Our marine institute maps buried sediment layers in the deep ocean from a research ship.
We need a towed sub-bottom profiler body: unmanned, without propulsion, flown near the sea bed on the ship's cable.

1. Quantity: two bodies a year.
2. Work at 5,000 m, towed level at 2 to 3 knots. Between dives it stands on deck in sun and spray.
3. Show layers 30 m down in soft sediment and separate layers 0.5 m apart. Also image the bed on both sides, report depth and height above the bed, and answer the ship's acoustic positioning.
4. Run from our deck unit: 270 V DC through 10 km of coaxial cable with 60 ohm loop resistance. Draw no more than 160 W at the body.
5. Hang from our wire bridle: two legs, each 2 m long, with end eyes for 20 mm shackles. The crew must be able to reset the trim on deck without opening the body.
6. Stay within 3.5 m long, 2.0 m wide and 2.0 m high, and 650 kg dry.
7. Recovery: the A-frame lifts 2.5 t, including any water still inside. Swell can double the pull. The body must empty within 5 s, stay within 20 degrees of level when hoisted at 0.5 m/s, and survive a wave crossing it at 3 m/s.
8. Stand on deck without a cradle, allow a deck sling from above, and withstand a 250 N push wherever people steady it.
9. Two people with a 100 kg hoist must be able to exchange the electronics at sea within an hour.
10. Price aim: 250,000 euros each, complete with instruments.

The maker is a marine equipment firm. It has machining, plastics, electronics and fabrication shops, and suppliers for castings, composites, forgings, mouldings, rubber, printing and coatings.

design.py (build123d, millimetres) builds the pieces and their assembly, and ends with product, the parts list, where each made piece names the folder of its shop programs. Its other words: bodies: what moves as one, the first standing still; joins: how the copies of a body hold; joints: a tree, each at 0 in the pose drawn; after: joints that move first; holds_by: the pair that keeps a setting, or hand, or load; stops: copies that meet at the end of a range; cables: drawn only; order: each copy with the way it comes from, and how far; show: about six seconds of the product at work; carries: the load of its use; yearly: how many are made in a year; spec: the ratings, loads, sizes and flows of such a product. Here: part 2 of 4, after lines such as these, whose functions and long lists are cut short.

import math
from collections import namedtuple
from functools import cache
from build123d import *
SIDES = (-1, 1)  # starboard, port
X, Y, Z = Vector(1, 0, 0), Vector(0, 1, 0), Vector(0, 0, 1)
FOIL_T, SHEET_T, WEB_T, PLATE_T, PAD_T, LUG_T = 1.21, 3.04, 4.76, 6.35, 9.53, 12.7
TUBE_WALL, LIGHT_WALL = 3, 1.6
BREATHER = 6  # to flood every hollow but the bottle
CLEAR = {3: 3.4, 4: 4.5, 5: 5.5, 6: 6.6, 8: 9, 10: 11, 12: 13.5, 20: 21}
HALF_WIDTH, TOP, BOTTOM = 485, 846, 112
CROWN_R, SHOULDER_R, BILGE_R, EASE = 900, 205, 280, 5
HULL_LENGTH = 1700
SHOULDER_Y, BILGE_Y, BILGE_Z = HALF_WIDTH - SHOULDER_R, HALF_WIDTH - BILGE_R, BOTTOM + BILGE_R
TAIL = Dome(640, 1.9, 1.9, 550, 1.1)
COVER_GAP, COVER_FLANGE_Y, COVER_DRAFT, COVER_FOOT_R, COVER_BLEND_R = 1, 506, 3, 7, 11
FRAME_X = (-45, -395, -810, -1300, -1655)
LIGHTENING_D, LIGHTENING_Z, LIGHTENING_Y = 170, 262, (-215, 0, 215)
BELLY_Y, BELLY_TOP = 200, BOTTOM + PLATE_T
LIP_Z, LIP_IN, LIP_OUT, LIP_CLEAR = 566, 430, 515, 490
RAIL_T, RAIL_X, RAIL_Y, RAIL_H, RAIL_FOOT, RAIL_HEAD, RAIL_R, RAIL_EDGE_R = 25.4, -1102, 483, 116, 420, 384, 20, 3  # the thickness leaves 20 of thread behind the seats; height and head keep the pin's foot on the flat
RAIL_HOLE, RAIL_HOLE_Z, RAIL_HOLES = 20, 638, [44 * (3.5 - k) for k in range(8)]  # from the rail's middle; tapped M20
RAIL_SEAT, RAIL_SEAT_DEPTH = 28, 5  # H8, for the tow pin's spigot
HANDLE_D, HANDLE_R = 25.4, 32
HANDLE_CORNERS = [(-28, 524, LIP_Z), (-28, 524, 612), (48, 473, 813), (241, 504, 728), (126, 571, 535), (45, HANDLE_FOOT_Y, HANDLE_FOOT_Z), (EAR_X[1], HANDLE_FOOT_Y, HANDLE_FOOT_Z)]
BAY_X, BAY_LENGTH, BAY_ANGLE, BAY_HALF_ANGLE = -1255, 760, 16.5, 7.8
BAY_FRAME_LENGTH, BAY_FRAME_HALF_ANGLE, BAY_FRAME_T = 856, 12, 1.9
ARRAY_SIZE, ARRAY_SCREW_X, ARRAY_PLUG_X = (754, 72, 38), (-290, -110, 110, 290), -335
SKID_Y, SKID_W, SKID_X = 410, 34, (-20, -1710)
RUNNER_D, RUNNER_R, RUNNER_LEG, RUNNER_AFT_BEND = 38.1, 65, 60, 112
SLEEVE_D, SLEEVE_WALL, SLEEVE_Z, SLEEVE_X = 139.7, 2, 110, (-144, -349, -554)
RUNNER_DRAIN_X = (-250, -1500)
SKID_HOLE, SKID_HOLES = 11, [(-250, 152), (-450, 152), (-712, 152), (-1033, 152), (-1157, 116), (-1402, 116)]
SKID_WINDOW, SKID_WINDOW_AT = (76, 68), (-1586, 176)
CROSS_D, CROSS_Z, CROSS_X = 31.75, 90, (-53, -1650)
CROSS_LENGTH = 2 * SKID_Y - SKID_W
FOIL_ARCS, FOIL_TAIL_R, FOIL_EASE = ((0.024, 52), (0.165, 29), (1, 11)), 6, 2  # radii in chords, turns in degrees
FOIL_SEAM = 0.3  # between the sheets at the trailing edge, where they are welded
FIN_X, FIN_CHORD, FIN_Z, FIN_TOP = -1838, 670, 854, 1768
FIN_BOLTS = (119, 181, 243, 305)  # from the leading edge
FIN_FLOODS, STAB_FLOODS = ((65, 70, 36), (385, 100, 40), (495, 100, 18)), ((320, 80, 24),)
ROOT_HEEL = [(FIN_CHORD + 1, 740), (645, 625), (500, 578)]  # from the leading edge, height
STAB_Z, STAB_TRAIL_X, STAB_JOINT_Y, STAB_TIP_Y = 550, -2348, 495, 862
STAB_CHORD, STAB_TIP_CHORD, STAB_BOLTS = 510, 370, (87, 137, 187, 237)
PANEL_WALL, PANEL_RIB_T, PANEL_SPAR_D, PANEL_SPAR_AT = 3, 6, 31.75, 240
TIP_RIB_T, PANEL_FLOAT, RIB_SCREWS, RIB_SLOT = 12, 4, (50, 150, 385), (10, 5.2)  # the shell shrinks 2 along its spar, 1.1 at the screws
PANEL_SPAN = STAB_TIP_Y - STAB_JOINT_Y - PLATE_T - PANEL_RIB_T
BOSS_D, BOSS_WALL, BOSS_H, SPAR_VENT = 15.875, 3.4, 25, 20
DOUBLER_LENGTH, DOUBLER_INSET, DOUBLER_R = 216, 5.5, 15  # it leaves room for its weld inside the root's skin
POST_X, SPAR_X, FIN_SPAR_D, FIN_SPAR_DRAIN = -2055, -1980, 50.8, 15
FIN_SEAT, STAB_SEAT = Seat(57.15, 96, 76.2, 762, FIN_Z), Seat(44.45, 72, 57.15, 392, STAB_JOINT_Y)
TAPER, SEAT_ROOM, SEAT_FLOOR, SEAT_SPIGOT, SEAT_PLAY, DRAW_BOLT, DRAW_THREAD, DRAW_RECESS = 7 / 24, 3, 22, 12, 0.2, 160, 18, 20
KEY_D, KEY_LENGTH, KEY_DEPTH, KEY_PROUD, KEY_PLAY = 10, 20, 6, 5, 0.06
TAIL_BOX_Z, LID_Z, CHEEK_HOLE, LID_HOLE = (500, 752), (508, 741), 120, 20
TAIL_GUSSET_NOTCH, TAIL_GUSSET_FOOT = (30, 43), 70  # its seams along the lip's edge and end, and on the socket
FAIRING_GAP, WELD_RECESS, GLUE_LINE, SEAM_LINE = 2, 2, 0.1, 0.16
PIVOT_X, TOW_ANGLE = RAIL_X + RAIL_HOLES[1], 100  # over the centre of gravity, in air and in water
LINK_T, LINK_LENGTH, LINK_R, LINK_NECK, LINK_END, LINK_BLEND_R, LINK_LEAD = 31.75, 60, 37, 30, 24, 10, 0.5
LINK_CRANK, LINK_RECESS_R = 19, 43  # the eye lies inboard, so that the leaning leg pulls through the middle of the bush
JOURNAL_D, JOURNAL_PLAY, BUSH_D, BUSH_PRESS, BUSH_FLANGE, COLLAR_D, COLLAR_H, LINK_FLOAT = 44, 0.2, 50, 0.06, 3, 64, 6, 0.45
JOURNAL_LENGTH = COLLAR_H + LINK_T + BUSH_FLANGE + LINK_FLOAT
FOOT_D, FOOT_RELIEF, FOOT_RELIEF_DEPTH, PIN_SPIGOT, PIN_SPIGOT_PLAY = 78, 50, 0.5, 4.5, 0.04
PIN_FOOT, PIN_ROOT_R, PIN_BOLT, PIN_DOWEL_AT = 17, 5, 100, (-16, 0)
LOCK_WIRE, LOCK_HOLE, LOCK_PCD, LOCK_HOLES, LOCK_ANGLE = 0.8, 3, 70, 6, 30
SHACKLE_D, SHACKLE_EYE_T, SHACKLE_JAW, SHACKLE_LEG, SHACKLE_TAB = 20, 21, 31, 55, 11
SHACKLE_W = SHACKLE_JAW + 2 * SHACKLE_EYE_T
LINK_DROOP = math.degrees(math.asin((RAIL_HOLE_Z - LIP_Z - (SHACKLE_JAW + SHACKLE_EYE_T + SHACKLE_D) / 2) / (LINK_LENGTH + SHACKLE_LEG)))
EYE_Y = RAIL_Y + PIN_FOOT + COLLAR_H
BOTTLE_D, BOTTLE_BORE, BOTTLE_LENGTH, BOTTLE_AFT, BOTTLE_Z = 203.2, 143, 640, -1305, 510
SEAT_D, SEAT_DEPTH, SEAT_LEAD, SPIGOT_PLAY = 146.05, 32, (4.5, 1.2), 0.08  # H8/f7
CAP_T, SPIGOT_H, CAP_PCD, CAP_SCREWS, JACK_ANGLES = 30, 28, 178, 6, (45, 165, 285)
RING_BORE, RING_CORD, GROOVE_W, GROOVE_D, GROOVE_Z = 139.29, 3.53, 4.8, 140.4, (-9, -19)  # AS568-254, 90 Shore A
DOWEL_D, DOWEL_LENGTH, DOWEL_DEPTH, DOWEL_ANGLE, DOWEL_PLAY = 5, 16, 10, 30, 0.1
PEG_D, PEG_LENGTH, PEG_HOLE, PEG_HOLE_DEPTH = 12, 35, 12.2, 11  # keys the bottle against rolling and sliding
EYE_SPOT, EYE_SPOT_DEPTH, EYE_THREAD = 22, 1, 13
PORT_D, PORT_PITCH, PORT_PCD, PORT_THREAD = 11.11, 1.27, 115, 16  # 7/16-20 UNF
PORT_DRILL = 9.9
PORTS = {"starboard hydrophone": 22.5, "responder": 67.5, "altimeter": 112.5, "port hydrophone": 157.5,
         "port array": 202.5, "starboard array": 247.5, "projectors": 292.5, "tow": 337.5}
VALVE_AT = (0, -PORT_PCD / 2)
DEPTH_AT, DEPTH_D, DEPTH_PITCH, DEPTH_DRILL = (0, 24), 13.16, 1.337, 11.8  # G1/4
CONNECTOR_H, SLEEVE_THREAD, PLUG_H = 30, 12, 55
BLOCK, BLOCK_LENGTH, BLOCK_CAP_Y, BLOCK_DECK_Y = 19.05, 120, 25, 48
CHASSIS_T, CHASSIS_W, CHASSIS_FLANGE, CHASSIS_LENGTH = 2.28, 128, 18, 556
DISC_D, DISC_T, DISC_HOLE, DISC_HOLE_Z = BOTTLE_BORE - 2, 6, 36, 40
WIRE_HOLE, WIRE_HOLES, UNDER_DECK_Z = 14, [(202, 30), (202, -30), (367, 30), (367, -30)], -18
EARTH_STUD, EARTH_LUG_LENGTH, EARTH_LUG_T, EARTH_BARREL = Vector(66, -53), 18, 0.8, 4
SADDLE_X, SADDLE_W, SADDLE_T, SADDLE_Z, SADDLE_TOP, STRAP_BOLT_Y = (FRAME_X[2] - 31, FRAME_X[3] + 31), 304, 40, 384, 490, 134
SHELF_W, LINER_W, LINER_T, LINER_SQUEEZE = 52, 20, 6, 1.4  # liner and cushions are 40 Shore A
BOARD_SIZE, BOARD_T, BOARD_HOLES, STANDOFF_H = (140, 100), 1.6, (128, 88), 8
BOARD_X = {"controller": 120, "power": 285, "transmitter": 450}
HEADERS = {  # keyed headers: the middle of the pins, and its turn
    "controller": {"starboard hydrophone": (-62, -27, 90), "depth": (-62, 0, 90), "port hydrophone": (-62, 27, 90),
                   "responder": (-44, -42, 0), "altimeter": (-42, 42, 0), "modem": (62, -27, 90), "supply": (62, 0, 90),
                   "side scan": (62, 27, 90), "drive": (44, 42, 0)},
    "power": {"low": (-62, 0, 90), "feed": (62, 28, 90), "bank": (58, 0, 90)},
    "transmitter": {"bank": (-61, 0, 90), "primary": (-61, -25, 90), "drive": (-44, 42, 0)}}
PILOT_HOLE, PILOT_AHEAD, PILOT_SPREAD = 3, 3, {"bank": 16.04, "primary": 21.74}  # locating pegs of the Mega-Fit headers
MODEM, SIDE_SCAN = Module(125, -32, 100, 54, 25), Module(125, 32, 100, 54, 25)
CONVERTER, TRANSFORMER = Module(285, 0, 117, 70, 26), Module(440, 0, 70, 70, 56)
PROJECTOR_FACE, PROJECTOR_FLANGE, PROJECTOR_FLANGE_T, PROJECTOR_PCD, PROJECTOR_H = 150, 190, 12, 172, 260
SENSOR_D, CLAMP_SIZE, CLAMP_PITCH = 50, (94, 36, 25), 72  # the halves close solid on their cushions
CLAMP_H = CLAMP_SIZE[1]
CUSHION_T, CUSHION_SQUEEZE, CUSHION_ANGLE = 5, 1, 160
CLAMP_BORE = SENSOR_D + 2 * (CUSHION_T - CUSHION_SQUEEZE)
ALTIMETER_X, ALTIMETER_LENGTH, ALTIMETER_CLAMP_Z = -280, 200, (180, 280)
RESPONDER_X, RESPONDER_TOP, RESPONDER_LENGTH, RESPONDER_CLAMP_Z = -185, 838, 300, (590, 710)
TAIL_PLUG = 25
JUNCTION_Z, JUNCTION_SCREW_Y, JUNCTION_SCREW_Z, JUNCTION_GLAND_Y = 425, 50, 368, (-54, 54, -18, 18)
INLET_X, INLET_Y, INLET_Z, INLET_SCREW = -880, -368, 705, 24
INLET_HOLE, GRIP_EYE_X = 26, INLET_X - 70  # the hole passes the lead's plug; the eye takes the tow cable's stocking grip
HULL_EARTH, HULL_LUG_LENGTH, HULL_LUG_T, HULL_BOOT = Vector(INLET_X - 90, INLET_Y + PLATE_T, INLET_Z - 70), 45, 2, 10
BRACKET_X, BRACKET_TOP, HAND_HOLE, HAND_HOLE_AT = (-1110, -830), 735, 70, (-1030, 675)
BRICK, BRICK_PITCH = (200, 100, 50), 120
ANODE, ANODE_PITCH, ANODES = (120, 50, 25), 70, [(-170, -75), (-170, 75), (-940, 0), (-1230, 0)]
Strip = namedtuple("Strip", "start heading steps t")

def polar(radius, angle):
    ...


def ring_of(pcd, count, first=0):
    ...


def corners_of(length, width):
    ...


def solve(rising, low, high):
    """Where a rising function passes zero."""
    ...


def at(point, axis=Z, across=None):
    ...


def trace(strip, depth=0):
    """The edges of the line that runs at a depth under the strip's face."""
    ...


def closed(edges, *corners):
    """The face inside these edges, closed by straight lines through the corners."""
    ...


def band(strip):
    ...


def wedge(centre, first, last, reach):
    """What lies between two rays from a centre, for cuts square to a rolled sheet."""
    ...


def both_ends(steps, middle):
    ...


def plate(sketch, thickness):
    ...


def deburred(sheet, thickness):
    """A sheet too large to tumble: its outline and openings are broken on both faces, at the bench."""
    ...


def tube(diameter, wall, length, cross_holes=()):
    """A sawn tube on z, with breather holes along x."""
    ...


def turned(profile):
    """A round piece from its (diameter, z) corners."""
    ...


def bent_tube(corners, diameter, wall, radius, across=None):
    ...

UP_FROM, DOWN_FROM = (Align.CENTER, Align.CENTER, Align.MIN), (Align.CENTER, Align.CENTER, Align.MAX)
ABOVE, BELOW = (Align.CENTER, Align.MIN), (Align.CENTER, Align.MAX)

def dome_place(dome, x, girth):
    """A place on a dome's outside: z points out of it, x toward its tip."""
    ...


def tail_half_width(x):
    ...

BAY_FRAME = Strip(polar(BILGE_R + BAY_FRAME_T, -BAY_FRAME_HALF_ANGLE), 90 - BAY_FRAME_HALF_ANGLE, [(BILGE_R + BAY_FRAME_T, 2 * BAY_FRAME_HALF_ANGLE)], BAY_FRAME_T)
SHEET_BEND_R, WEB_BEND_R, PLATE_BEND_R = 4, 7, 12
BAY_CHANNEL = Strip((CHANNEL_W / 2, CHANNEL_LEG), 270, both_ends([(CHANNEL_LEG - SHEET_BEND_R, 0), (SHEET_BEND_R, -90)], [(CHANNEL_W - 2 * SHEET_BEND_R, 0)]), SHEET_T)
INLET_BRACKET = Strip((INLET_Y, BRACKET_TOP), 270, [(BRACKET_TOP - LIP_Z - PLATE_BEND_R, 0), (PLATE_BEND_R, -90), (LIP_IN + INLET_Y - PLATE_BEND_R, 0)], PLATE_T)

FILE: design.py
def raw_bay_frame_trim():
    with BuildPart() as trim:
        extrude(band(BAY_FRAME), BAY_FRAME_LENGTH / 2, both=True)
        extrude(wedge((0, 0), -BAY_HALF_ANGLE, BAY_HALF_ANGLE, 2 * BILGE_R), BAY_LENGTH / 2, both=True, mode=Mode.SUBTRACT)
    return trim.part


def make_bay_frame_trim():
    return deburred(raw_bay_frame_trim(), BAY_FRAME_T)


def make_bay_channel():
    """Backs a side bay and carries its array"""
    with BuildPart() as channel:
        extrude(band(BAY_CHANNEL), BAY_LENGTH / 2 + 4, both=True)
        with Locations(*[at((0, 0, x), Y) for x in ARRAY_SCREW_X]):
            Cylinder(CLEAR[6] / 2, 4 * SHEET_T, mode=Mode.SUBTRACT)
        with Locations(at((0, 0, ARRAY_PLUG_X), Y)):
            Cylinder(12, 4 * SHEET_T, mode=Mode.SUBTRACT)
    return channel.part


def bay_place(side, radius):
    """In the middle of a bay at a radius from the bilge's centre: z points outboard, x forward."""
    out = polar(1, -BAY_ANGLE)
    return at((BAY_X, side * (BILGE_Y + radius * out.X), BILGE_Z + radius * out.Y), (0, side * out.X, out.Y), X)


BRACKET_TAPS = [*(((INLET_X + side * INLET_SCREW, INLET_Z), 6) for side in SIDES), ((HULL_EARTH.X, HULL_EARTH.Z), 6), ((GRIP_EYE_X, INLET_Z), 8)]


def make_inlet_bracket():
    """Stands behind the starboard window and holds the tow cable's socket."""
    with BuildPart() as bracket:
        extrude(Pos(0, 0, BRACKET_X[0]) * band(INLET_BRACKET), BRACKET_X[1] - BRACKET_X[0], dir=Z)
        for (x, z), diameter in [((INLET_X, INLET_Z), INLET_HOLE), (HAND_HOLE_AT, HAND_HOLE), *BRACKET_TAPS]:
            with Locations(at((INLET_Y, z, x), X)):
                Cylinder(diameter / 2, 4 * PLATE_T, mode=Mode.SUBTRACT)
    return bracket.part


WEB_CLAMPS = [(ALTIMETER_X, z) for z in ALTIMETER_CLAMP_Z] + [(RESPONDER_X, z) for z in RESPONDER_CLAMP_Z]


def make_instrument_web():
    """Stands on the belly between the first two frames and carries altimeter and responder"""
    fore, aft = FRAME_X[0] - PLATE_T / 2, FRAME_X[1] + PLATE_T / 2
    foot, waist, top = LIGHTENING_Z - LIGHTENING_D / 2, ALTIMETER_CLAMP_Z[1] + 25, RESPONDER_CLAMP_Z[1] + 20
    with BuildSketch() as outline:
        Polygon((aft, BELLY_TOP), (fore, BELLY_TOP), (fore, foot), (RESPONDER_X + 50, waist + 80), (RESPONDER_X + 50, top), (RESPONDER_X - 50, top),
                (RESPONDER_X - 50, waist + 40), (ALTIMETER_X - 50, waist), (aft, foot), align=None)
        with Locations((RESPONDER_X + 25, waist - 80)):
            Circle(50, mode=Mode.SUBTRACT)
        with Locations(*[(x + k * CLAMP_PITCH / 2, z) for x, z in WEB_CLAMPS for k in SIDES]):
            Circle(3, mode=Mode.SUBTRACT)
    return plate(outline.sketch, PAD_T)


def make_saddle_shelf():
    with BuildSketch() as outline:
        Rectangle(SHELF_W, SADDLE_W, align=(Align.MIN, Align.CENTER))
        with Locations(*[(SADDLE_X[1] - FRAME_X[3] - PLATE_T / 2, side * STRAP_BOLT_Y) for side in SIDES]):
            Circle(CLEAR[10] / 2, mode=Mode.SUBTRACT)
    return plate(outline.sketch, PLATE_T)


TAIL_FRAME_X = FRAME_X[-1] - PLATE_T / 2


def make_tail_cheek():
    """Two of them, two lids and the fin's socket close a torsion box that carries the tail"""
    low, high = TAIL_BOX_Z
    with BuildSketch() as outline:
        with Locations((TAIL_FRAME_X, low)):
            Rectangle(TAIL_FRAME_X - POST_X + 10, high - low, align=(Align.MAX, Align.MIN))
        for place, diameter in (((SPAR_X, STAB_Z), STAB_SEAT.outside + 0.3), (((TAIL_FRAME_X + SPAR_X) / 2, (low + high) / 2), CHEEK_HOLE)):
            with Locations(place):
                Circle(diameter / 2, mode=Mode.SUBTRACT)
    return plate(outline.sketch, SHEET_T)


def make_tail_lid():
    with BuildSketch() as outline:
        with Locations((TAIL_FRAME_X, 0)):
            Rectangle(TAIL_FRAME_X - POST_X - 22, FIN_SEAT.outside, align=(Align.MAX, Align.CENTER))
        for x, diameter in ((POST_X, FIN_SEAT.outside), ((TAIL_FRAME_X + SPAR_X) / 2, LID_HOLE)):
            with Locations((x, 0)):
                Circle(diameter / 2, mode=Mode.SUBTRACT)
    return plate(outline.sketch, SHEET_T)


def seat_length(seat):
    return seat.length + SEAT_ROOM + SEAT_FLOOR


def taper_d(seat, depth):
    return seat.gauge - TAPER * depth


FIN_SOCKET_END, STAB_SOCKET_END = (seat.mouth - seat_length(seat) + SEAT_SPIGOT for seat in (FIN_SEAT, STAB_SEAT))
STAB_BREATHERS = (30, 2 * STAB_SOCKET_END - 30)


def make_tail_gusset():
    """Butt-welded round the lip's corner and flush with it, it ties the stabilizer socket to the hull's side"""
    lip_end, (along, across) = COVER_GAP - HULL_LENGTH, TAIL_GUSSET_NOTCH
    socket_x, socket_end = SPAR_X + math.sqrt((STAB_SEAT.outside / 2) ** 2 - (LIP_Z - PLATE_T - STAB_Z) ** 2), STAB_SOCKET_END - 15
    with BuildSketch() as outline:
        Polygon((lip_end + along, LIP_IN), (lip_end, LIP_IN), (lip_end, LIP_IN + across), (socket_x, socket_end), (socket_x, socket_end - TAIL_GUSSET_FOOT), align=None)
    return plate(outline.sketch, PLATE_T)


def make_fin_socket():
    return tube(FIN_SEAT.outside, TUBE_WALL, FIN_SOCKET_END - TAIL_BOX_Z[0])


def make_stabilizer_socket():
    return tube(STAB_SEAT.outside, TUBE_WALL, 2 * STAB_SOCKET_END, STAB_BREATHERS)


def core_profile(seat):
    """The outside from the spigot's end; z = 0 is the seat's mouth."""
    spigot, end = seat.outside - 2 * TUBE_WALL - SEAT_PLAY, -seat_length(seat)
    return [(spigot - 2, end), (spigot, end + 1), (spigot, end + SEAT_SPIGOT), (seat.outside, end + SEAT_SPIGOT)]


def taper_core(seat):
    """A taper seat with a tapped floor and a slot for the dowel, welded into a socket's end"""
    floor, end = seat.length + SEAT_ROOM, -seat_length(seat)
    with BuildPart() as core:
        add(turned([(12, end), *core_profile(seat), (seat.outside, 0), (seat.gauge, 0), (taper_d(seat, floor), -floor), (12, -floor)]))
        Box(seat.outside, KEY_D + KEY_PLAY, 2 * KEY_DEPTH, align=(Align.MIN, Align.CENTER, Align.MAX), mode=Mode.SUBTRACT)
    return core.part


def make_post_core():
    return taper_core(FIN_SEAT)


def make_spar_core():
    return taper_core(STAB_SEAT)


def handle_corners(side):
    return [(x, side * y, z) for x, y, z in HANDLE_CORNERS]


def make_port_handle():
    return bent_tube(handle_corners(1), HANDLE_D, TUBE_WALL, HANDLE_R)


def make_starboard_handle():
    with BuildPart() as handle:
        add(make_port_handle().mirror(Plane.XZ))
    return handle.part


# ---------------------------------------------------------------- skids

def bilge_z(y):
    return BILGE_Z - math.sqrt(BILGE_R ** 2 - (y - BILGE_Y) ** 2)


def runner_corners():
    """The runner's centre line in (x, z), from the fore end."""
    back = RUNNER_R * math.tan(math.radians(RUNNER_AFT_BEND / 2))
    fore, aft = Vector(SKID_X[0], RUNNER_D / 2), Vector(SKID_X[1] + RUNNER_R - back, RUNNER_D / 2)
    return [fore + polar(RUNNER_R + RUNNER_LEG, 90), fore, aft, aft + polar(back + RUNNER_LEG, 180 - RUNNER_AFT_BEND)]


def make_skid_runner():
    fore_tip, fore, aft, aft_tip = runner_corners()
    first, last = fore - X * 2 * RUNNER_R, aft + X * 2 * RUNNER_R
    with BuildPart() as runner:
        for end in ([first, fore, fore_tip], [last, aft, aft_tip]):
            add(bent_tube(end, RUNNER_D, TUBE_WALL, RUNNER_R, Z), clean=False)
        with Locations(at(last, X, Z)):
            add(tube(RUNNER_D, TUBE_WALL, first.X - last.X), clean=False)
        with Locations(*[at((x, RUNNER_D / 2, 0), Y) for x in RUNNER_DRAIN_X]):
            Cylinder(BREATHER / 2, 2 * RUNNER_D, mode=Mode.SUBTRACT)
    return runner.part


def skid_post(end, side=1):
    """The stub from the runner's fore (0) or aft (-1) end up to the bilge: its place, length and mitre."""
    corners = runner_corners()
    tip, way = corners[end], (corners[end] - corners[1 if end == 0 else 2]).normalized()
    foot, axis = Vector(tip.X, side * SKID_Y, tip.Y), Vector(way.X, 0, way.Y)
    inward = Vector(0, side * (BILGE_Y - SKID_Y), BILGE_Z - bilge_z(SKID_Y)).normalized()
    return at(foot, axis, axis * inward.dot(axis) - inward), (bilge_z(SKID_Y) - tip.Y) / way.Y + 0.1, axis.get_angle(inward)


def mitred_post(end):
    _, length, mitre = skid_post(end)
    with BuildPart() as post:
        add(tube(RUNNER_D, TUBE_WALL, length + RUNNER_D))
        split(bisect_by=Plane((0, 0, length), z_dir=Z.rotate(Axis.Y, -mitre)), keep=Keep.BOTTOM)
    return post.part


def make_fore_skid_post():
    return mitred_post(0)


def make_aft_skid_post():
    return mitred_post(-1)


def skid_wall(top):
    """Fills the runner's loop up to the bilge."""
    inset = math.sqrt((RUNNER_D / 2) ** 2 - (SKID_W / 2 - SHEET_T) ** 2) + 0.05
    radius, bend_z, lean = RUNNER_R - inset, RUNNER_D / 2 + RUNNER_R, math.tan(math.radians(RUNNER_AFT_BEND - 90))
    with BuildSketch() as outline:
        with BuildLine():
            fore = CenterArc((SKID_X[0] - RUNNER_R, bend_z), radius, 270, 90)
            aft = CenterArc((SKID_X[1] + RUNNER_R, bend_z), radius, 270 - RUNNER_AFT_BEND, RUNNER_AFT_BEND)
            Line(aft @ 1, fore @ 0)
            Polyline(fore @ 1, ((fore @ 1).X, top), ((aft @ 0).X + lean * (top - (aft @ 0).Y), top), aft @ 0)
        make_face()
        with Locations(*[(x, SLEEVE_Z) for x in SLEEVE_X]):
            Circle(SLEEVE_D / 2 + 0.15, mode=Mode.SUBTRACT)
        with Locations(*SKID_HOLES):
            Circle(SKID_HOLE / 2, mode=Mode.SUBTRACT)
    return outline.sketch


def raw_outer_skid_wall():
    with BuildSketch() as outline:
        add(skid_wall(bilge_z(SKID_Y + SKID_W / 2 - SHEET_T)))
        with Locations(SKID_WINDOW_AT):
            RectangleRounded(*SKID_WINDOW, 6, mode=Mode.SUBTRACT)
    return plate(outline.sketch, SHEET_T)


def make_outer_skid_wall():
    return deburred(raw_outer_skid_wall(), SHEET_T)


def make_inner_skid_wall():
    return plate(skid_wall(bilge_z(SKID_Y - SKID_W / 2)), SHEET_T)


def make_skid_sleeve():
    return tube(SLEEVE_D, SLEEVE_WALL, SKID_W + 2)


def make_cross_tube():
    return tube(CROSS_D, TUBE_WALL, CROSS_LENGTH, [CROSS_LENGTH / 2])


# ---------------------------------------------------------------- fin and stabilizers

@cache
def half_foil(chord):
    """One flank of the streamlined section, from the leading edge at the origin."""
    def flank(turn):
        steps = [step for share, angle in FOIL_ARCS for step in ((share * chord, angle), (FOIL_EASE, 0))] + [(FOIL_TAIL_R * chord, turn)]
        last = trace(Strip((0, 0), 270, steps, FOIL_T))[-1]
        return Strip((0, 0), 270, steps + [((chord - (last @ 1).X) / (last % 1).X, 0)], FOIL_T)

    return flank(solve(lambda turn: (trace(flank(turn))[-1] @ 1).Y + FOIL_T + FOIL_SEAM / 2, 1, 6))


def foil_strip(chord):
    """One sheet from the trailing edge round the leading edge and back."""
    half = half_foil(chord)
    (radius, turn), *rest = half.steps
    end = trace(half)[-1] @ 1
    return Strip((end.X, -end.Y), 270 - sum(angle for _, angle in half.steps), both_ends(rest[::-1], [(radius, 2 * turn)]), FOIL_T)


def foil_room(chord, depth):
    """What lies inside one flank at a depth; it reaches past the chord line, with draft."""
    edges = trace(half_foil(chord), depth)
    end = edges[-1] @ 1 + (edges[-1] % 1) * 15
    return closed([*edges[:-1], Edge.make_line(edges[-1] @ 0, end)], (end.X + 5, 20), (depth - 2, 20))


def foil_section(chord, depth=0):
    with BuildSketch() as section:
        add(foil_room(chord, depth))
        with Locations((chord - 25 * max(depth, 0), 0)):
            Rectangle(2 * chord, chord, align=Align.MAX, mode=Mode.INTERSECT)
        mirror(about=Plane.XZ)
    return section.sketch


@cache
def foil_bolts(chord, stations):
    """The bosses stand against both flanks."""
    line = Wire(trace(half_foil(chord), -BOSS_D / 2 - 0.3))
    points = [line @ solve(lambda part: (line @ part).X - x, 0, 1) for x in stations]
    return [Vector(point.X, side * point.Y) for side in SIDES for point in points]


def foil_flange(chord, stations, bolt_hole, thickness, spar_at, spar_d, floods, rib_screws=()):
    bolts, count = foil_bolts(chord, stations), len(stations)
    with BuildSketch() as ears:
        Polygon(*bolts[count:], *bolts[count - 1::-1], align=None)
        offset(amount=BOSS_D / 2 + 2)
    with BuildSketch() as outline:
        add(foil_section(chord, -2))
        add(ears.sketch)
        for diameter, places in ((bolt_hole, bolts), (spar_d + 0.3, [(spar_at, 0)]), *((5, [(x, 0)]) for x in rib_screws)):
            with Locations(*places):
                Circle(diameter / 2, mode=Mode.SUBTRACT)
        for x, *size in floods:
            with Locations((x, 0)):
                SlotOverall(*size, mode=Mode.SUBTRACT)
    return plate(outline.sketch, thickness)


def foil_rib(chord, depth, thickness, spar_at, spar_hole, slots, setback=0):
    """Spar and slots are placed from the leading edge at the root, which lies ahead of the rib's by the setback."""
    with BuildSketch() as outline:
        add(foil_section(chord, depth))
        with Locations((spar_at - setback, 0)):
            Circle(spar_hole / 2, mode=Mode.SUBTRACT)
        for x, *size in slots:
            with Locations((x - setback, 0)):
                SlotOverall(*size, mode=Mode.SUBTRACT)
    return plate(outline.sketch, thickness)


FIN_HEIGHT, POST_AT, ROOT_Z = FIN_TOP - FIN_Z - SHEET_T, FIN_X - POST_X, FIN_Z - PAD_T
STAB_X = STAB_TRAIL_X + STAB_CHORD
SPAR_AT, STUB_Y = STAB_X - SPAR_X, STAB_JOINT_Y - PAD_T


def raw_fin_skin():
    return plate(band(foil_strip(FIN_CHORD)), FIN_TOP - FIN_Z - PLATE_T)


def make_fin_skin():
    return deburred(raw_fin_skin(), FOIL_T)


def raw_fin_foot():
    return foil_flange(FIN_CHORD, FIN_BOLTS, CLEAR[8], PLATE_T, POST_AT, FIN_SPAR_D, FIN_FLOODS)


def make_fin_foot():
    return deburred(raw_fin_foot(), PLATE_T)


def make_fin_rib():
    return foil_rib(FIN_CHORD, FOIL_T + 0.15, SHEET_T, POST_AT, FIN_SPAR_D + 0.3, FIN_FLOODS)


def raw_fin_tip():
    """Vents fin and spar"""
    return foil_rib(FIN_CHORD, FOIL_T + 0.15, SHEET_T, POST_AT, SPAR_VENT, FIN_FLOODS)


def make_fin_tip():
    return deburred(raw_fin_tip(), SHEET_T)


def make_fin_spar():
    return tube(FIN_SPAR_D, LIGHT_WALL, FIN_HEIGHT - WELD_RECESS, [FIN_SPAR_DRAIN])


def raw_root_flange():
    return foil_flange(FIN_CHORD, FIN_BOLTS, CLEAR[8], PAD_T, POST_AT, FIN_SEAT.gauge, FIN_FLOODS)


def make_root_flange():
    return deburred(raw_root_flange(), PAD_T)


def make_root_doubler():
    """Welded all round under the root flange, it leads the fin's 1,550 N m from the bolts into the post; the flange bears 100 MPa"""
    section = foil_section(FIN_CHORD, DOUBLER_INSET)
    with BuildSketch() as outline:
        add(section)
        with Locations((POST_AT, 0)):
            Rectangle(DOUBLER_LENGTH, FIN_CHORD, mode=Mode.INTERSECT)
            ends = outline.vertices().group_by(Axis.X)
            fillet(ends[0] + ends[-1], DOUBLER_R)
            Circle(FIN_SEAT.gauge / 2 + 0.15, mode=Mode.SUBTRACT)
    return plate(outline.sketch, LUG_T)


def stock_profile(seat):
    """The outside from the taper's tip; z = 0 is the seat's mouth."""
    return [(taper_d(seat, seat.length) - 2, -seat.length), (taper_d(seat, seat.length - 1), 1 - seat.length), (seat.gauge, 0), (seat.gauge, seat.flange - seat.mouth - WELD_RECESS)]


def draw_bolt_z(seat):
    return DRAW_BOLT - DRAW_THREAD - SEAT_ROOM - seat.length


def taper_stock(seat):
    """Carries a tail surface; 3 m/s across it give 100 MPa in the fin's"""
    profile, head = stock_profile(seat), draw_bolt_z(seat)
    with BuildPart() as stock:
        add(turned([(CLEAR[12], -seat.length), *profile, (DRAW_RECESS, profile[-1][1]), (DRAW_RECESS, head), (CLEAR[12], head)]))
        with Locations(at((0, 0, -KEY_DEPTH), X)):
            Cylinder(KEY_D / 2, seat.gauge, align=UP_FROM, mode=Mode.SUBTRACT)
    return stock.part


def make_fin_post():
    return taper_stock(FIN_SEAT)


def raw_root_skin():
    """Cut to the tail's back, and rounded off behind its tip."""
    stations = range(120, TAIL.length - 10, 50)
    back = [(dome_place(TAIL, x, 0) * Pos(0, 0, FAIRING_GAP)).position for x in stations]
    with BuildPart() as skin:
        extrude(band(foil_strip(FIN_CHORD)), ROOT_Z - STAB_Z, dir=-Z)
        with BuildSketch(Plane.XZ.shift_origin((0, 0, -ROOT_Z))):
            with BuildLine():
                seat = Spline(*[(p.X + HULL_LENGTH + FIN_X, p.Z) for p in back])
                heel = ThreePointArc(*ROOT_HEEL)
                Line(seat @ 1, heel @ 1)
                Polyline(heel @ 0, (FIN_CHORD + 20, ROOT_HEEL[0][1]), (FIN_CHORD + 20, BOTTOM), ((seat @ 0).X, BOTTOM), seat @ 0)
            make_face()
        extrude(amount=FIN_CHORD / 10, both=True, mode=Mode.SUBTRACT)
    return skin.part


def make_root_skin():
    return deburred(raw_root_skin(), FOIL_T)


def raw_stub_skin():
    """Cut to the tail's flank."""
    stations = [*range(120, TAIL.length - 10, 50), TAIL.length - 4]
    flank = [(x + FAIRING_GAP + HULL_LENGTH + STAB_X, tail_half_width(x) + FAIRING_GAP) for x in stations]
    with BuildPart() as skin:
        extrude(band(foil_strip(STAB_CHORD)), STUB_Y - 10, dir=-Z)
        with BuildSketch(Plane.XZ.shift_origin((0, 0, -STUB_Y))):
            with BuildLine():
                Spline(*flank)
                Polyline(flank[-1], (STAB_CHORD + 20, flank[-1][1]), (STAB_CHORD + 20, 0), (flank[0][0], 0), flank[0])
            make_face()
        extrude(amount=STAB_CHORD / 10, both=True, mode=Mode.SUBTRACT)
    return skin.part


def make_stub_skin():
    return deburred(raw_stub_skin(), FOIL_T)


def raw_stub_flange():
    return foil_flange(STAB_CHORD, STAB_BOLTS, 8, PAD_T, SPAR_AT, STAB_SEAT.gauge, STAB_FLOODS)


def make_stub_flange():
    return deburred(raw_stub_flange(), PAD_T)


def make_stub_spar():
    return taper_stock(STAB_SEAT)


def raw_panel_flange():
    return foil_flange(STAB_CHORD, STAB_BOLTS, CLEAR[8], PLATE_T, PANEL_SPAR_AT, PANEL_SPAR_D, STAB_FLOODS, RIB_SCREWS)


def make_panel_flange():
    return deburred(raw_panel_flange(), PLATE_T)


def make_panel_spar():
    return tube(PANEL_SPAR_D, LIGHT_WALL, PANEL_SPAN + PLATE_T - WELD_RECESS - PANEL_FLOAT, [PANEL_SPAN / 2])


def panel_chord(span):
    return STAB_CHORD + (STAB_TIP_CHORD - STAB_CHORD) * span / PANEL_SPAN


def panel_station(span):
    """The trailing edge runs square to the hull; the leading edge sweeps back."""
    return Pos(STAB_CHORD - panel_chord(span), 0, span)


def panel_room(past):
    return Solid.make_loft([(panel_station(s) * foil_room(panel_chord(s), PANEL_WALL)).outer_wire() for s in (-past, PANEL_SPAN + past)], ruled=True)


def make_panel_skin_a():
    """The lower skin to port and the upper skin to starboard."""
    with BuildPart() as skin:
        loft([panel_station(s) * closed(trace(half_foil(panel_chord(s))), (panel_chord(s), 0)) for s in (GLUE_LINE, PANEL_SPAN - GLUE_LINE)], ruled=True)
        add(panel_room(2), mode=Mode.SUBTRACT)
        split(bisect_by=Plane.XZ.offset(SEAM_LINE / 2))
    return skin.part


def make_panel_skin_b():
    with BuildPart() as skin:
        add(make_panel_skin_a().mirror(Plane.XZ))
    return skin.part


def panel_rib(span, thickness, slots=()):
    """Fits inside the skins at its outboard face, and slides on the spar"""
    chord = panel_chord(span)
    return foil_rib(chord, PANEL_WALL + 0.05, thickness, PANEL_SPAR_AT, PANEL_SPAR_D + 0.4, slots, STAB_CHORD - chord)


def make_panel_root_rib():
    return panel_rib(PANEL_RIB_T, PANEL_RIB_T, [*STAB_FLOODS, *((x, *RIB_SLOT) for x in RIB_SCREWS)])


def make_panel_tip_rib():
    return panel_rib(PANEL_SPAN, TIP_RIB_T)


def make_panel_tip():
    return plate(foil_section(STAB_TIP_CHORD), PANEL_RIB_T)

def make_fin_boss():
    return tube(BOSS_D, BOSS_WALL, BOSS_H)


def make_panel_boss():
    return make_fin_boss()


# ---------------------------------------------------------------- tow pivot

PIN_H, PIN_D, PIN_SPIGOT_D = PIN_FOOT + JOURNAL_LENGTH, JOURNAL_D - JOURNAL_PLAY, RAIL_SEAT - PIN_SPIGOT_PLAY


def tow_pin_profile():
    """From the journal's end; z = 0 is the foot that bears on the rail."""
    return [(PIN_D - 1, PIN_H), (PIN_D, PIN_H - 1), (PIN_D, PIN_FOOT), (FOOT_D - 2, PIN_FOOT), (FOOT_D, PIN_FOOT - 1), (FOOT_D, 0)]


def pin_spigot_profile():
    return [(PIN_SPIGOT_D - 1, -PIN_SPIGOT), (PIN_SPIGOT_D, 0.5 - PIN_SPIGOT), (PIN_SPIGOT_D, 0)]


def make_tow_pin():
    """A hollow trunnion, spigoted into the rail and clamped by its bolt; its foot is relieved to bear at the rim. 50 MPa of bending at the root."""
    with BuildPart() as pin:
        add(turned([(CLEAR[20], PIN_H), *tow_pin_profile(), *pin_spigot_profile()[::-1], (CLEAR[20], -PIN_SPIGOT)]))
        fillet(pin.edges().sort_by_distance((0, PIN_D / 2, PIN_FOOT))[0], PIN_ROOT_R)
        with BuildSketch():
            Circle(FOOT_RELIEF / 2)
            Circle(PIN_SPIGOT_D / 2, mode=Mode.SUBTRACT)
        extrude(amount=FOOT_RELIEF_DEPTH, mode=Mode.SUBTRACT)
        with Locations((*PIN_DOWEL_AT, PIN_H)):
            add(blind_hole(DOWEL_D, DOWEL_DEPTH), mode=Mode.SUBTRACT)
    return pin.part


def make_pin_washer():
    """Keeps the link on. It is dowelled to the pin, and the bolt's head is wired to one of the holes in its rim."""
    with BuildSketch() as outline:
        Circle(FOOT_D / 2)
        for diameter, places in ((CLEAR[20], [(0, 0)]), (DOWEL_D + DOWEL_PLAY, [PIN_DOWEL_AT]), (LOCK_HOLE, ring_of(LOCK_PCD, LOCK_HOLES, LOCK_ANGLE))):
            with Locations(*places):
                Circle(diameter / 2, mode=Mode.SUBTRACT)
    return plate(outline.sketch, LUG_T)


def pivot_bush_profile():
    seat = BUSH_D + BUSH_PRESS
    return [(seat - 1, 0.2 - LINK_T), (seat, 1.2 - LINK_T), (seat, 0), (COLLAR_D, 0), (COLLAR_D, BUSH_FLANGE)]


def make_pivot_bush():
    """Snatched full of water, its bore bears 15 MPa on average and 55 at most."""
    profile = pivot_bush_profile()
    return turned([(JOURNAL_D, profile[0][1]), *profile, (JOURNAL_D, BUSH_FLANGE)])


COLLAR_BORE = [(PIN_D + 2 * PIN_ROOT_R, 0), (PIN_D + 1, PIN_ROOT_R - 0.5), (PIN_D + 1, COLLAR_H)]


def make_thrust_collar():
    """Takes the leg's inward pull; it is chamfered over the pin's root."""
    return turned([*COLLAR_BORE, (COLLAR_D, COLLAR_H), (COLLAR_D, 0)])


LINK_EYE = SHACKLE_D + 0.5


def link_outline():
    with BuildSketch() as outline:
        Circle(LINK_R)
        Rectangle(LINK_LENGTH + LINK_END, LINK_NECK, align=(Align.MIN, Align.CENTER))
        fillet(outline.vertices(), LINK_BLEND_R)
    return outline.sketch


def make_tow_link():
    """The shackle's pin lies across the pivot, so that the shackle leans in with its bridle leg; the neck is cranked inboard over the pin's foot."""
    outline = link_outline()
    with BuildPart() as link:
        extrude(Pos(0, 0, -LINK_CRANK) * outline, LINK_CRANK + LINK_T, dir=Z)
        Cylinder(LINK_RECESS_R, LINK_CRANK, align=DOWN_FROM, mode=Mode.SUBTRACT)
        with Locations((0, 0, LINK_T)):
            CounterSinkHole(BUSH_D / 2, BUSH_D / 2 + LINK_LEAD, counter_sink_angle=90)
        with Locations(at((LINK_LENGTH, 0, 0), Y)):
            Cylinder(LINK_EYE / 2, 2 * LINK_NECK, mode=Mode.SUBTRACT)
    return link.part


def make_shackle():
    half = (SHACKLE_JAW + SHACKLE_EYE_T) / 2
    with BuildPart() as shackle:
        with BuildLine(Plane.XZ) as bow:
            Line((0, half), (SHACKLE_LEG, half))
            ThreePointArc((SHACKLE_LEG, half), (SHACKLE_LEG + half, 0), (SHACKLE_LEG, -half))
            Line((SHACKLE_LEG, -half), (0, -half))
        with BuildSketch(at((0, 0, half), X)):
            Circle(SHACKLE_D / 2)
        sweep(path=bow.wire())
        with Locations((0, 0, half), (0, 0, -half)):
            Cylinder(SHACKLE_D, SHACKLE_EYE_T)
        Cylinder(SHACKLE_D / 2, 4 * half, mode=Mode.SUBTRACT)
        Cylinder(LINK_EYE / 2, 2 * half, align=UP_FROM, mode=Mode.SUBTRACT)
    return shackle.part


def make_shackle_pin():
    with BuildPart() as pin:
        add(turned([(0, -SHACKLE_W), (SHACKLE_D - 2, -SHACKLE_W), (SHACKLE_D, 1 - SHACKLE_W), (SHACKLE_D, 0), (SHACKLE_D + 8, 0), (SHACKLE_D + 8, 3), (0, 3)]))
        with Locations(at((0, 0, SHACKLE_TAB), Y)):
            Cylinder(SHACKLE_TAB - 1, 8)
            Cylinder(3, 8, mode=Mode.SUBTRACT)
    return pin.part


# ---------------------------------------------------------------- pressure bottle and electronics

def tapped_hole(size, drill, thread, depth):
    """The room of a blind tapped hole, down from z = 0."""
    return turned([(0, 0), (size, 0), (size, -thread), (drill, -thread), (drill, -depth), (0, -depth - 0.3 * drill)])


def blind_hole(size, depth):
    return turned([(0, 0), (size, 0), (size, -depth), (0, -depth - 0.3 * size)])


TUBE_TAP, CAP_TAP, EYE_TAP = (6, 5, 28, 32), (5, 4.2, 13, 16), (8, 6.8, 16, 20)  # thread, drill, and their depths
TUBE_COUNTERSINK = 8  # clears the thread run-out of the ISO 4762 cap screws
TUBE_DOWELS = [at(polar(CAP_PCD / 2, 180 - DOWEL_ANGLE), -Z), at(polar(CAP_PCD / 2, DOWEL_ANGLE) + Z * BOTTLE_LENGTH)]
EYE_SEAT, PEG_SEAT = at((0, BOTTLE_D / 2 - EYE_SPOT_DEPTH, CAP_T / 2), Y, Z), at((0, -BOTTLE_D / 2, CAP_T / 2), -Y)


def make_bottle_tube():
    end = [(BOTTLE_BORE, SEAT_DEPTH + (SEAT_D - BOTTLE_BORE) / 2), (SEAT_D, SEAT_DEPTH), (SEAT_D, SEAT_LEAD[0]), (SEAT_D + 2 * SEAT_LEAD[1], 0), (BOTTLE_D - 2, 0), (BOTTLE_D, 1)]
    with BuildPart() as bottle:
        add(turned(end + [(d, BOTTLE_LENGTH - z) for d, z in end[::-1]]))
        with Locations(*[at(hole + Z * z, way) for z, way in ((0, -Z), (BOTTLE_LENGTH, Z)) for hole in ring_of(CAP_PCD, CAP_SCREWS)]):
            add(tapped_hole(*TUBE_TAP), mode=Mode.SUBTRACT)
            Cone(0, TUBE_COUNTERSINK / 2, TUBE_COUNTERSINK / 2, align=DOWN_FROM, mode=Mode.SUBTRACT)
        with Locations(*TUBE_DOWELS):
            add(blind_hole(DOWEL_D, DOWEL_DEPTH), mode=Mode.SUBTRACT)
    return bottle.part


def cap_profile():
    """From the spigot's end; z = 0 bears on the tube."""
    spigot = SEAT_D - SPIGOT_PLAY
    return [(spigot - 2, -SPIGOT_H), (spigot, 2.5 - SPIGOT_H), (spigot, 0), (BOTTLE_D - 2, 0), (BOTTLE_D, 1), (BOTTLE_D, CAP_T - 1), (BOTTLE_D - 2, CAP_T)]


def plain_cap():
    """With its seal grooves, and the holes for screws, jacking screws, dowel and lifting eye."""
    with BuildPart() as cap:
        add(turned([(0, -SPIGOT_H), *cap_profile(), (0, CAP_T)]))
        with Locations(*[(0, 0, z - GROOVE_W / 2) for z in GROOVE_Z]):
            add(tube(SEAT_D, (SEAT_D - GROOVE_D) / 2, GROOVE_W), mode=Mode.SUBTRACT)
        with Locations(*ring_of(CAP_PCD, CAP_SCREWS)):
            Cylinder(CLEAR[6] / 2, CAP_T, align=UP_FROM, mode=Mode.SUBTRACT)
        with Locations(*[polar(CAP_PCD / 2, angle) for angle in JACK_ANGLES]):
            Cylinder(3, CAP_T, align=UP_FROM, mode=Mode.SUBTRACT)
        with Locations(polar(CAP_PCD / 2, DOWEL_ANGLE)):
            Cylinder((DOWEL_D + DOWEL_PLAY) / 2, CAP_T, align=UP_FROM, mode=Mode.SUBTRACT)
        with Locations(EYE_SEAT):
            Cylinder(EYE_SPOT / 2, 2 * EYE_SPOT_DEPTH, align=UP_FROM, mode=Mode.SUBTRACT)
            add(tapped_hole(*EYE_TAP), mode=Mode.SUBTRACT)
    return cap.part


def make_blank_cap():
    with BuildPart() as cap:
        add(plain_cap())
        with Locations((*VALVE_AT, CAP_T)):
            CounterBoreHole(PORT_DRILL / 2, PORT_D / 2, PORT_THREAD)
    return cap.part


def make_connector_cap():
    with BuildPart() as cap:
        add(plain_cap())
        with Locations(PEG_SEAT):
            add(blind_hole(PEG_HOLE, PEG_HOLE_DEPTH), mode=Mode.SUBTRACT)
        with Locations(*[polar(PORT_PCD / 2, angle) + Z * CAP_T for angle in PORTS.values()]):
            CounterBoreHole(PORT_DRILL / 2, PORT_D / 2, PORT_THREAD)
        with Locations((*DEPTH_AT, CAP_T)):
            CounterBoreHole(DEPTH_DRILL / 2, DEPTH_D / 2, PORT_THREAD)
        with Locations(*[at((side * BLOCK_CAP_Y, 0, -SPIGOT_H), -Z) for side in SIDES]):
            add(tapped_hole(*CAP_TAP), mode=Mode.SUBTRACT)
    return cap.part


def make_o_ring():
    with BuildPart() as ring:
        Torus((GROOVE_D + RING_CORD) / 2, RING_CORD / 2)
    return ring.part


def make_chassis_block():
    with BuildPart() as block:
        Box(BLOCK, BLOCK_LENGTH, BLOCK)
        with Locations(*[at((0, side * BLOCK_CAP_Y, 0), X) for side in SIDES]):
            Cylinder(CLEAR[5] / 2, BLOCK, mode=Mode.SUBTRACT)
        with Locations(*[(0, side * BLOCK_DECK_Y) for side in SIDES]):
            Cylinder(2, BLOCK, mode=Mode.SUBTRACT)
    return block.part


def module_holes(module):
    return corners_of(module.length - 14, module.width - 14)


CHASSIS_BEND_R = 3
CHASSIS = Strip((-CHASSIS_W / 2, -CHASSIS_FLANGE), 90, both_ends([(CHASSIS_FLANGE - CHASSIS_BEND_R, 0), (CHASSIS_BEND_R, -90)], [(CHASSIS_W - 2 * CHASSIS_BEND_R, 0)]), CHASSIS_T)
BLOCK_X = (BLOCK / 2, CHASSIS_LENGTH - BLOCK / 2)
DECK_SCREWS = [Vector(x, side * BLOCK_DECK_Y) for x in BLOCK_X for side in SIDES]
MODULE_SCREWS = [Vector(m.x, m.y) + hole for m in (MODEM, SIDE_SCAN, CONVERTER, TRANSFORMER) for hole in module_holes(m)]
STANDOFFS = [X * x + hole for x in BOARD_X.values() for hole in corners_of(*BOARD_HOLES)]
STANDOFF_D = 4.2


def make_chassis():
    with BuildPart() as chassis:
        extrude(Pos(0, 0, 1) * band(CHASSIS), CHASSIS_LENGTH - 2, dir=Z)
        with BuildSketch(at((0, 0, 0), Y, Z)):
            for diameter, places in ((CLEAR[4], [*DECK_SCREWS, *MODULE_SCREWS, EARTH_STUD]), (STANDOFF_D, STANDOFFS), (WIRE_HOLE, WIRE_HOLES)):
                with Locations(*places):
                    Circle(diameter / 2)
        extrude(amount=CHASSIS_T, mode=Mode.SUBTRACT)
    return chassis.part


def make_guide_disc():
    """Steadies the chassis's free end in the bore."""
    with BuildSketch() as outline:
        Circle(DISC_D / 2)
        with Locations(*[(side * BLOCK_CAP_Y, 0) for side in SIDES]):
            Circle(CLEAR[5] / 2, mode=Mode.SUBTRACT)
        with Locations((0, DISC_HOLE_Z), (0, -DISC_HOLE_Z)):
            Circle(DISC_HOLE / 2, mode=Mode.SUBTRACT)
    return plate(outline.sketch, DISC_T)


def bare_board(board):
    with BuildSketch() as outline:
        Rectangle(*BOARD_SIZE)
        with Locations(*corners_of(*BOARD_HOLES)):
            Circle(1.6, mode=Mode.SUBTRACT)
        for name, (x, y, _) in HEADERS[board].items():
            if name in PILOT_SPREAD:
                with Locations(*[(x + PILOT_AHEAD, y + side * PILOT_SPREAD[name] / 2) for side in SIDES]):
                    Circle(PILOT_HOLE / 2, mode=Mode.SUBTRACT)
    return plate(outline.sketch, BOARD_T)


def make_controller_board():
    return bare_board("controller")


def make_power_board():
    return bare_board("power")


def make_transmitter_board():
    return bare_board("transmitter")


def make_module(module):
    """A cased unit that hangs under the chassis on four M4 screws."""
    with BuildPart() as case:
        Box(module.length, module.width, module.height, align=DOWN_FROM)
        fillet(case.edges().filter_by(Axis.Z), 3)
        with Locations(*module_holes(module)):
            Cylinder(2, 10, align=DOWN_FROM, mode=Mode.SUBTRACT)
    return case.part


def make_saddle():
    with BuildPart() as saddle:
        with BuildSketch():
            with Locations((0, SADDLE_Z - BOTTLE_Z)):
                Rectangle(SADDLE_W, SADDLE_TOP - SADDLE_Z, align=ABOVE)
            Circle(BOTTLE_D / 2, mode=Mode.SUBTRACT)
        extrude(amount=SADDLE_T / 2, both=True)
        with Locations(*[at((side * STRAP_BOLT_Y, 0, 0), Y) for side in SIDES]):
            Cylinder(CLEAR[10] / 2, SADDLE_W, mode=Mode.SUBTRACT)
    return saddle.part


STRAP_R = BOTTLE_D / 2 + LINER_T - LINER_SQUEEZE + WEB_T
STRAP = Strip((SADDLE_W / 2, SADDLE_TOP + WEB_T - BOTTLE_Z), 180,
              both_ends([(SADDLE_W / 2 - STRAP_R - WEB_BEND_R, 0), (WEB_BEND_R, -90), (BOTTLE_Z - SADDLE_TOP - WEB_T - WEB_BEND_R, 0)], [(STRAP_R, 180)]), WEB_T)
LINER = Strip((STRAP_R - WEB_T, -8), 90, both_ends([(8, 0)], [(STRAP_R - WEB_T, 180)]), LINER_T)


def make_bottle_strap():
    with BuildPart() as strap:
        extrude(band(STRAP), SADDLE_T / 2, both=True)
        with Locations(*[at((side * STRAP_BOLT_Y, 0, 0), Y) for side in SIDES]):
            Cylinder(CLEAR[10] / 2, SADDLE_W, mode=Mode.SUBTRACT)
    return strap.part


def make_strap_liner():
    with BuildPart() as liner:
        extrude(band(LINER), LINER_W / 2, both=True)
    return liner.part


def make_clamp_half():
    with BuildPart() as half:
        Box(*CLAMP_SIZE, align=(Align.CENTER, Align.MIN, Align.CENTER))
        Cylinder(CLAMP_BORE / 2, CLAMP_SIZE[2], mode=Mode.SUBTRACT)
        with Locations(*[at((side * CLAMP_PITCH / 2, 0, 0), Y) for side in SIDES]):
            Cylinder(CLEAR[6] / 2, 4 * CLAMP_H, mode=Mode.SUBTRACT)
    return half.part


CUSHION = Strip(polar(CLAMP_BORE / 2, 90 - CUSHION_ANGLE / 2), 180 - CUSHION_ANGLE / 2, [(CLAMP_BORE / 2, CUSHION_ANGLE)], CUSHION_T)


def make_clamp_cushion():
    """Grips the sensor and keeps the hull's noise from it."""
    with BuildPart() as cushion:
        extrude(band(CUSHION), CLAMP_SIZE[2] / 2, both=True)
    return cushion.part


# ---------------------------------------------------------------- bought units

def make_projector():
    flange_top, body_top = PLATE_T + PROJECTOR_FLANGE_T, PROJECTOR_H - 30
    with BuildPart() as projector:
        add(turned([(0, 0), (PROJECTOR_FACE - 2, 0), (PROJECTOR_FACE, 1), (PROJECTOR_FACE, PLATE_T), (PROJECTOR_FLANGE, PLATE_T), (PROJECTOR_FLANGE, flange_top), (140, flange_top),
                    (140, 60), (110, 95), (110, body_top - 6), (98, body_top), (22, body_top), (16, PROJECTOR_H), (0, PROJECTOR_H)]))
        with Locations(*ring_of(PROJECTOR_PCD, 8, 22.5)):
            Cylinder(CLEAR[6] / 2, flange_top, align=UP_FROM, mode=Mode.SUBTRACT)
    return projector.part


def make_sensor(length):
    """A potted tube with its acoustic end at z = 0 and a plug at the other."""
    return turned([(0, 0), (SENSOR_D - 8, 0), (SENSOR_D, 4), (SENSOR_D, length - 2), (SENSOR_D - 4, length), (20, length), (14, length + TAIL_PLUG), (0, length + TAIL_PLUG)])


def make_side_scan_array():
    with BuildPart() as array:
        Box(*ARRAY_SIZE, align=UP_FROM)
        with Locations((ARRAY_PLUG_X, 0)):
            Cylinder(9, TAIL_PLUG, align=DOWN_FROM)
        with Locations(*[(x, 0) for x in ARRAY_SCREW_X]):
            Cylinder(3, 15, align=UP_FROM, mode=Mode.SUBTRACT)
    return array.part


def hex_fitting(profile, flats, height):
    with BuildPart() as fitting:
        with BuildSketch():
            RegularPolygon(flats / 2, 6, major_radius=False)
        extrude(amount=height)
        add(turned(profile))
    return fitting.part


def make_bulkhead_connector():
    return hex_fitting([(0, -12.7), (PORT_D, -12.7), (PORT_D, 1), (15.5, 1), (15.5, CONNECTOR_H), (0, CONNECTOR_H)], 19, 9)


def make_relief_valve():
    return hex_fitting([(0, -12.7), (PORT_D, -12.7), (PORT_D, 1), (16, 1), (16, 20), (14, 22), (0, 22)], 19, 9)


def make_eye_bolt():
    """DIN 580 M8."""
    with BuildPart() as bolt:
        add(turned([*shank(8, EYE_THREAD), (20, 0), (20, 3), (14, 6), (0, 6)]))
        with Locations(at((0, 0, 18.5), Y, Z)):
            Torus(14, 4)
    return bolt.part


def make_cable_plug():
    return turned([(15.5, 0), (22, 0), (22, 28), (16, 32), (12, PLUG_H), (0, PLUG_H), (0, SLEEVE_THREAD), (15.5, SLEEVE_THREAD)])


def make_depth_sensor():
    return hex_fitting([(0, -12), (DEPTH_D, -12), (DEPTH_D, 1), (18, 1), (18, 20), (4, 20), (4, 16), (0, 16)], 19, 9)


INLET_FLANGE, INLET_TAIL = 6, 50


def make_tow_socket():
    with BuildPart() as socket:
        with BuildSketch():
            SlotCenterToCenter(2 * INLET_SCREW, 34)
            with Locations((-INLET_SCREW, 0), (INLET_SCREW, 0)):
                Circle(CLEAR[6] / 2, mode=Mode.SUBTRACT)
        extrude(amount=INLET_FLANGE)
        add(turned([(0, -INLET_TAIL), (14, -INLET_TAIL), (INLET_HOLE - 1, -20), (INLET_HOLE - 1, 0), (28, 0), (28, 28), (0, 28)]))
        with Locations(*[pin + Z * 28 for pin in ring_of(14, 6)]):
            Cylinder(1.5, 20, mode=Mode.SUBTRACT)
    return socket.part


JUNCTION_SIZE, JUNCTION_FLANGE, GLAND_H = (60, 150, 60), 6, 20


def make_junction_box():
    depth, width, height = JUNCTION_SIZE
    with BuildPart() as box:
        Box(depth, width, height, align=(Align.MIN, Align.CENTER, Align.CENTER))
        fillet(box.edges().filter_by(Axis.X), 8)
        Box(JUNCTION_FLANGE, width - 20, JUNCTION_Z - JUNCTION_SCREW_Z + 12, align=(Align.MIN, Align.CENTER, Align.MAX))
        with Locations(*[at((0, y, 0), -X) for y in JUNCTION_GLAND_Y], at((depth / 2, -width / 2, 0), -Y)):
            Cylinder(9, GLAND_H, align=UP_FROM)
        with Locations(*[at((0, side * JUNCTION_SCREW_Y, JUNCTION_SCREW_Z - JUNCTION_Z), X) for side in SIDES]):
            Cylinder(CLEAR[6] / 2, 4 * JUNCTION_FLANGE, mode=Mode.SUBTRACT)
    return box.part


def make_ballast_brick():
    with BuildPart() as brick:
        Box(*BRICK, align=UP_FROM)
        chamfer(brick.edges().filter_by(Axis.Z), 4)
        with Locations((-BRICK_PITCH / 2, 0), (BRICK_PITCH / 2, 0)):
            Cylinder(CLEAR[10] / 2, BRICK[2], align=UP_FROM, mode=Mode.SUBTRACT)
    return brick.part


ANODE_SEAT = 10


def make_anode():
    with BuildPart() as anode:
        with BuildSketch():
            SlotOverall(*ANODE[:2])
        extrude(amount=ANODE[2], taper=10)
        with Locations(*[(side * ANODE_PITCH / 2, 0, ANODE[2]) for side in SIDES]):
            CounterBoreHole(CLEAR[6] / 2, 7, ANODE[2] - ANODE_SEAT)
    return anode.part


def make_earth_lug():
    with BuildPart() as lug:
        with BuildSketch():
            Circle(4)
            Rectangle(EARTH_LUG_LENGTH, EARTH_BARREL, align=(Align.MIN, Align.CENTER))
            Circle(CLEAR[4] / 2, mode=Mode.SUBTRACT)
        extrude(amount=EARTH_LUG_T)
        with Locations(at((EARTH_LUG_LENGTH, 0, (EARTH_BARREL + EARTH_LUG_T) / 2), -X)):
            Cylinder(EARTH_BARREL / 2, EARTH_LUG_LENGTH / 2, align=UP_FROM)
    return lug.part


def make_hull_earth_lug():
    with BuildPart() as lug:
        with BuildSketch():
            Circle(7)
            Rectangle(HULL_LUG_LENGTH / 2, HULL_BOOT - 2, align=(Align.MIN, Align.CENTER))
            Circle(CLEAR[6] / 2, mode=Mode.SUBTRACT)
        extrude(amount=HULL_LUG_T)
        with Locations(at((HULL_LUG_LENGTH, 0, (HULL_BOOT + HULL_LUG_T) / 2), -X)):
            Cylinder(HULL_BOOT / 2, HULL_LUG_LENGTH - 15, align=UP_FROM)
    return lug.part


def make_grommet(hole, panel):
    bore = hole - 2 * (3 if hole > 20 else 2)
    return turned([(bore, -2), (hole + 3, -2), (hole + 3, 0), (hole, 0), (hole, panel), (hole + 3, panel), (hole + 3, panel + 2), (bore, panel + 2)])


# ---------------------------------------------------------------- fasteners, A4 stainless

CAP_HEAD = {5: (8.5, 4), 6: (10, 5), 8: (13, 6), 12: (18, 10)}  # across, key
BUTTON_HEAD = {3: (5.7, 1.65, 2), 4: (7.6, 2.2, 2.5), 5: (9.5, 2.75, 3), 6: (10.5, 3.3, 4)}  # across, high, key
HEXAGON = {4: (7, 3.2, 5), 5: (8, 4.7, 6.2), 8: (13, 6.8, 9.2), 10: (16, 8.4, 11.4), 20: (30, 18, 23)}  # flats, nut, nut with its insert
BOLT_HEAD, HEAD_FILLET, WASHER_CHAMFER = {10: 6.4, 20: 12.5}, 0.8, 1  # the fillet under an ISO 4017 M20 head is 22.4 across at most
WASHER = {5: (5.3, 10, 1), 6: (6.4, 12, 1.6), 10: (10.5, 20, 2),
          "large": (6.4, 20, 1.5), "wide": (6.4, 25, 1.5), "toothed": (6.4, 11, 0.7), "hard": (21, 37, 4)}


def shank(size, length):
    return [(0, -length), (size - 1, -length), (size, 0.5 - length), (size, 0)]


def socket_screw(profile, key, depth):
    with BuildPart() as screw:
        add(turned(profile))
        with BuildSketch(Plane.XY.offset(profile[-1][1])):
            RegularPolygon(key / 2, 6, major_radius=False)
        extrude(amount=-depth, mode=Mode.SUBTRACT)
    return screw.part


def make_cap_screw(size, length):
    head, key = CAP_HEAD[size]
    return socket_screw([*shank(size, length), (head, 0), (head, 0.9 * size), (0.9 * head, size), (0, size)], key, 0.55 * size)


def make_button_screw(size, length):
    head, high, key = BUTTON_HEAD[size]
    return socket_screw([*shank(size, length), (head, 0), (head, 0.15 * high), (0.85 * head, 0.55 * high), (0.5 * head, high), (0, high)], key, 0.6 * high)


def make_hex_bolt(size, length):
    return hex_fitting([*shank(size, length), (0, 0)], HEXAGON[size][0], BOLT_HEAD[size])


def make_pin_bolt():
    """Its head is drilled for the lock wire."""
    with BuildPart() as bolt:
        add(make_hex_bolt(RAIL_HOLE, PIN_BOLT))
        fillet(bolt.edges().filter_by(GeomType.CIRCLE).sort_by(Axis.Z)[-1], HEAD_FILLET)
        with Locations(at((0, 0, BOLT_HEAD[RAIL_HOLE] / 2), Y)):
            Cylinder(LOCK_HOLE / 2, 2 * RAIL_HOLE, mode=Mode.SUBTRACT)
    return bolt.part


def make_lock_nut(size):
    flats, high, whole = HEXAGON[size]
    with BuildPart() as nut:
        add(hex_fitting([(0, high), (0.94 * flats, high), (0.8 * flats, whole), (0, whole)], flats, high))
        Cylinder(size / 2, whole, align=UP_FROM, mode=Mode.SUBTRACT)
    return nut.part


def make_dowel(size, length):
    lead = size / 10
    return turned([(0, 0), (size - 2 * lead, 0), (size, lead), (size, length - lead), (size - 2 * lead, length), (0, length)])


def make_washer(size):
    bore, outside, thickness = WASHER[size]
    return tube(outside, (outside - bore) / 2, thickness)


def make_hard_washer():
    """Its chamfer clears the fillet under the bolt's head."""
    bore, outside, thickness = WASHER["hard"]
    return turned([(bore, 0), (outside, 0), (outside, thickness), (bore + 2 * WASHER_CHAMFER, thickness), (bore, thickness - WASHER_CHAMFER)])


# ---------------------------------------------------------------- places of the sub-assemblies

FIN = Location((FIN_X, 0, FIN_Z), (0, 0, 180))
STABS = [at((STAB_X, side * STAB_JOINT_Y, STAB_Z), Y * side, -X) for side in SIDES]
PANELS = [stab * Pos(0, 0, PLATE_T) for stab in STABS]
PIVOTS = [at((PIVOT_X, side * RAIL_Y, RAIL_HOLE_Z), Y * side, -X.rotate(Axis.Y, -LINK_DROOP)) for side in SIDES]
PIN_BOLT_Z, SHACKLE_AXIS = PIN_H + LUG_T + WASHER["hard"][2], Z.rotate(Axis.Y, -LINK_DROOP)
SHACKLES = [at((pivot * Pos(LINK_LENGTH, 0, EYE_Y - RAIL_Y)).position, SHACKLE_AXIS, Plane(pivot).x_dir) for pivot in PIVOTS]
POST_MOUTH = at((POST_X, 0, FIN_SEAT.mouth), Z, -X)
SPAR_MOUTHS = [at((SPAR_X, side * STAB_SEAT.mouth, STAB_Z), Y * side, -X) for side in SIDES]
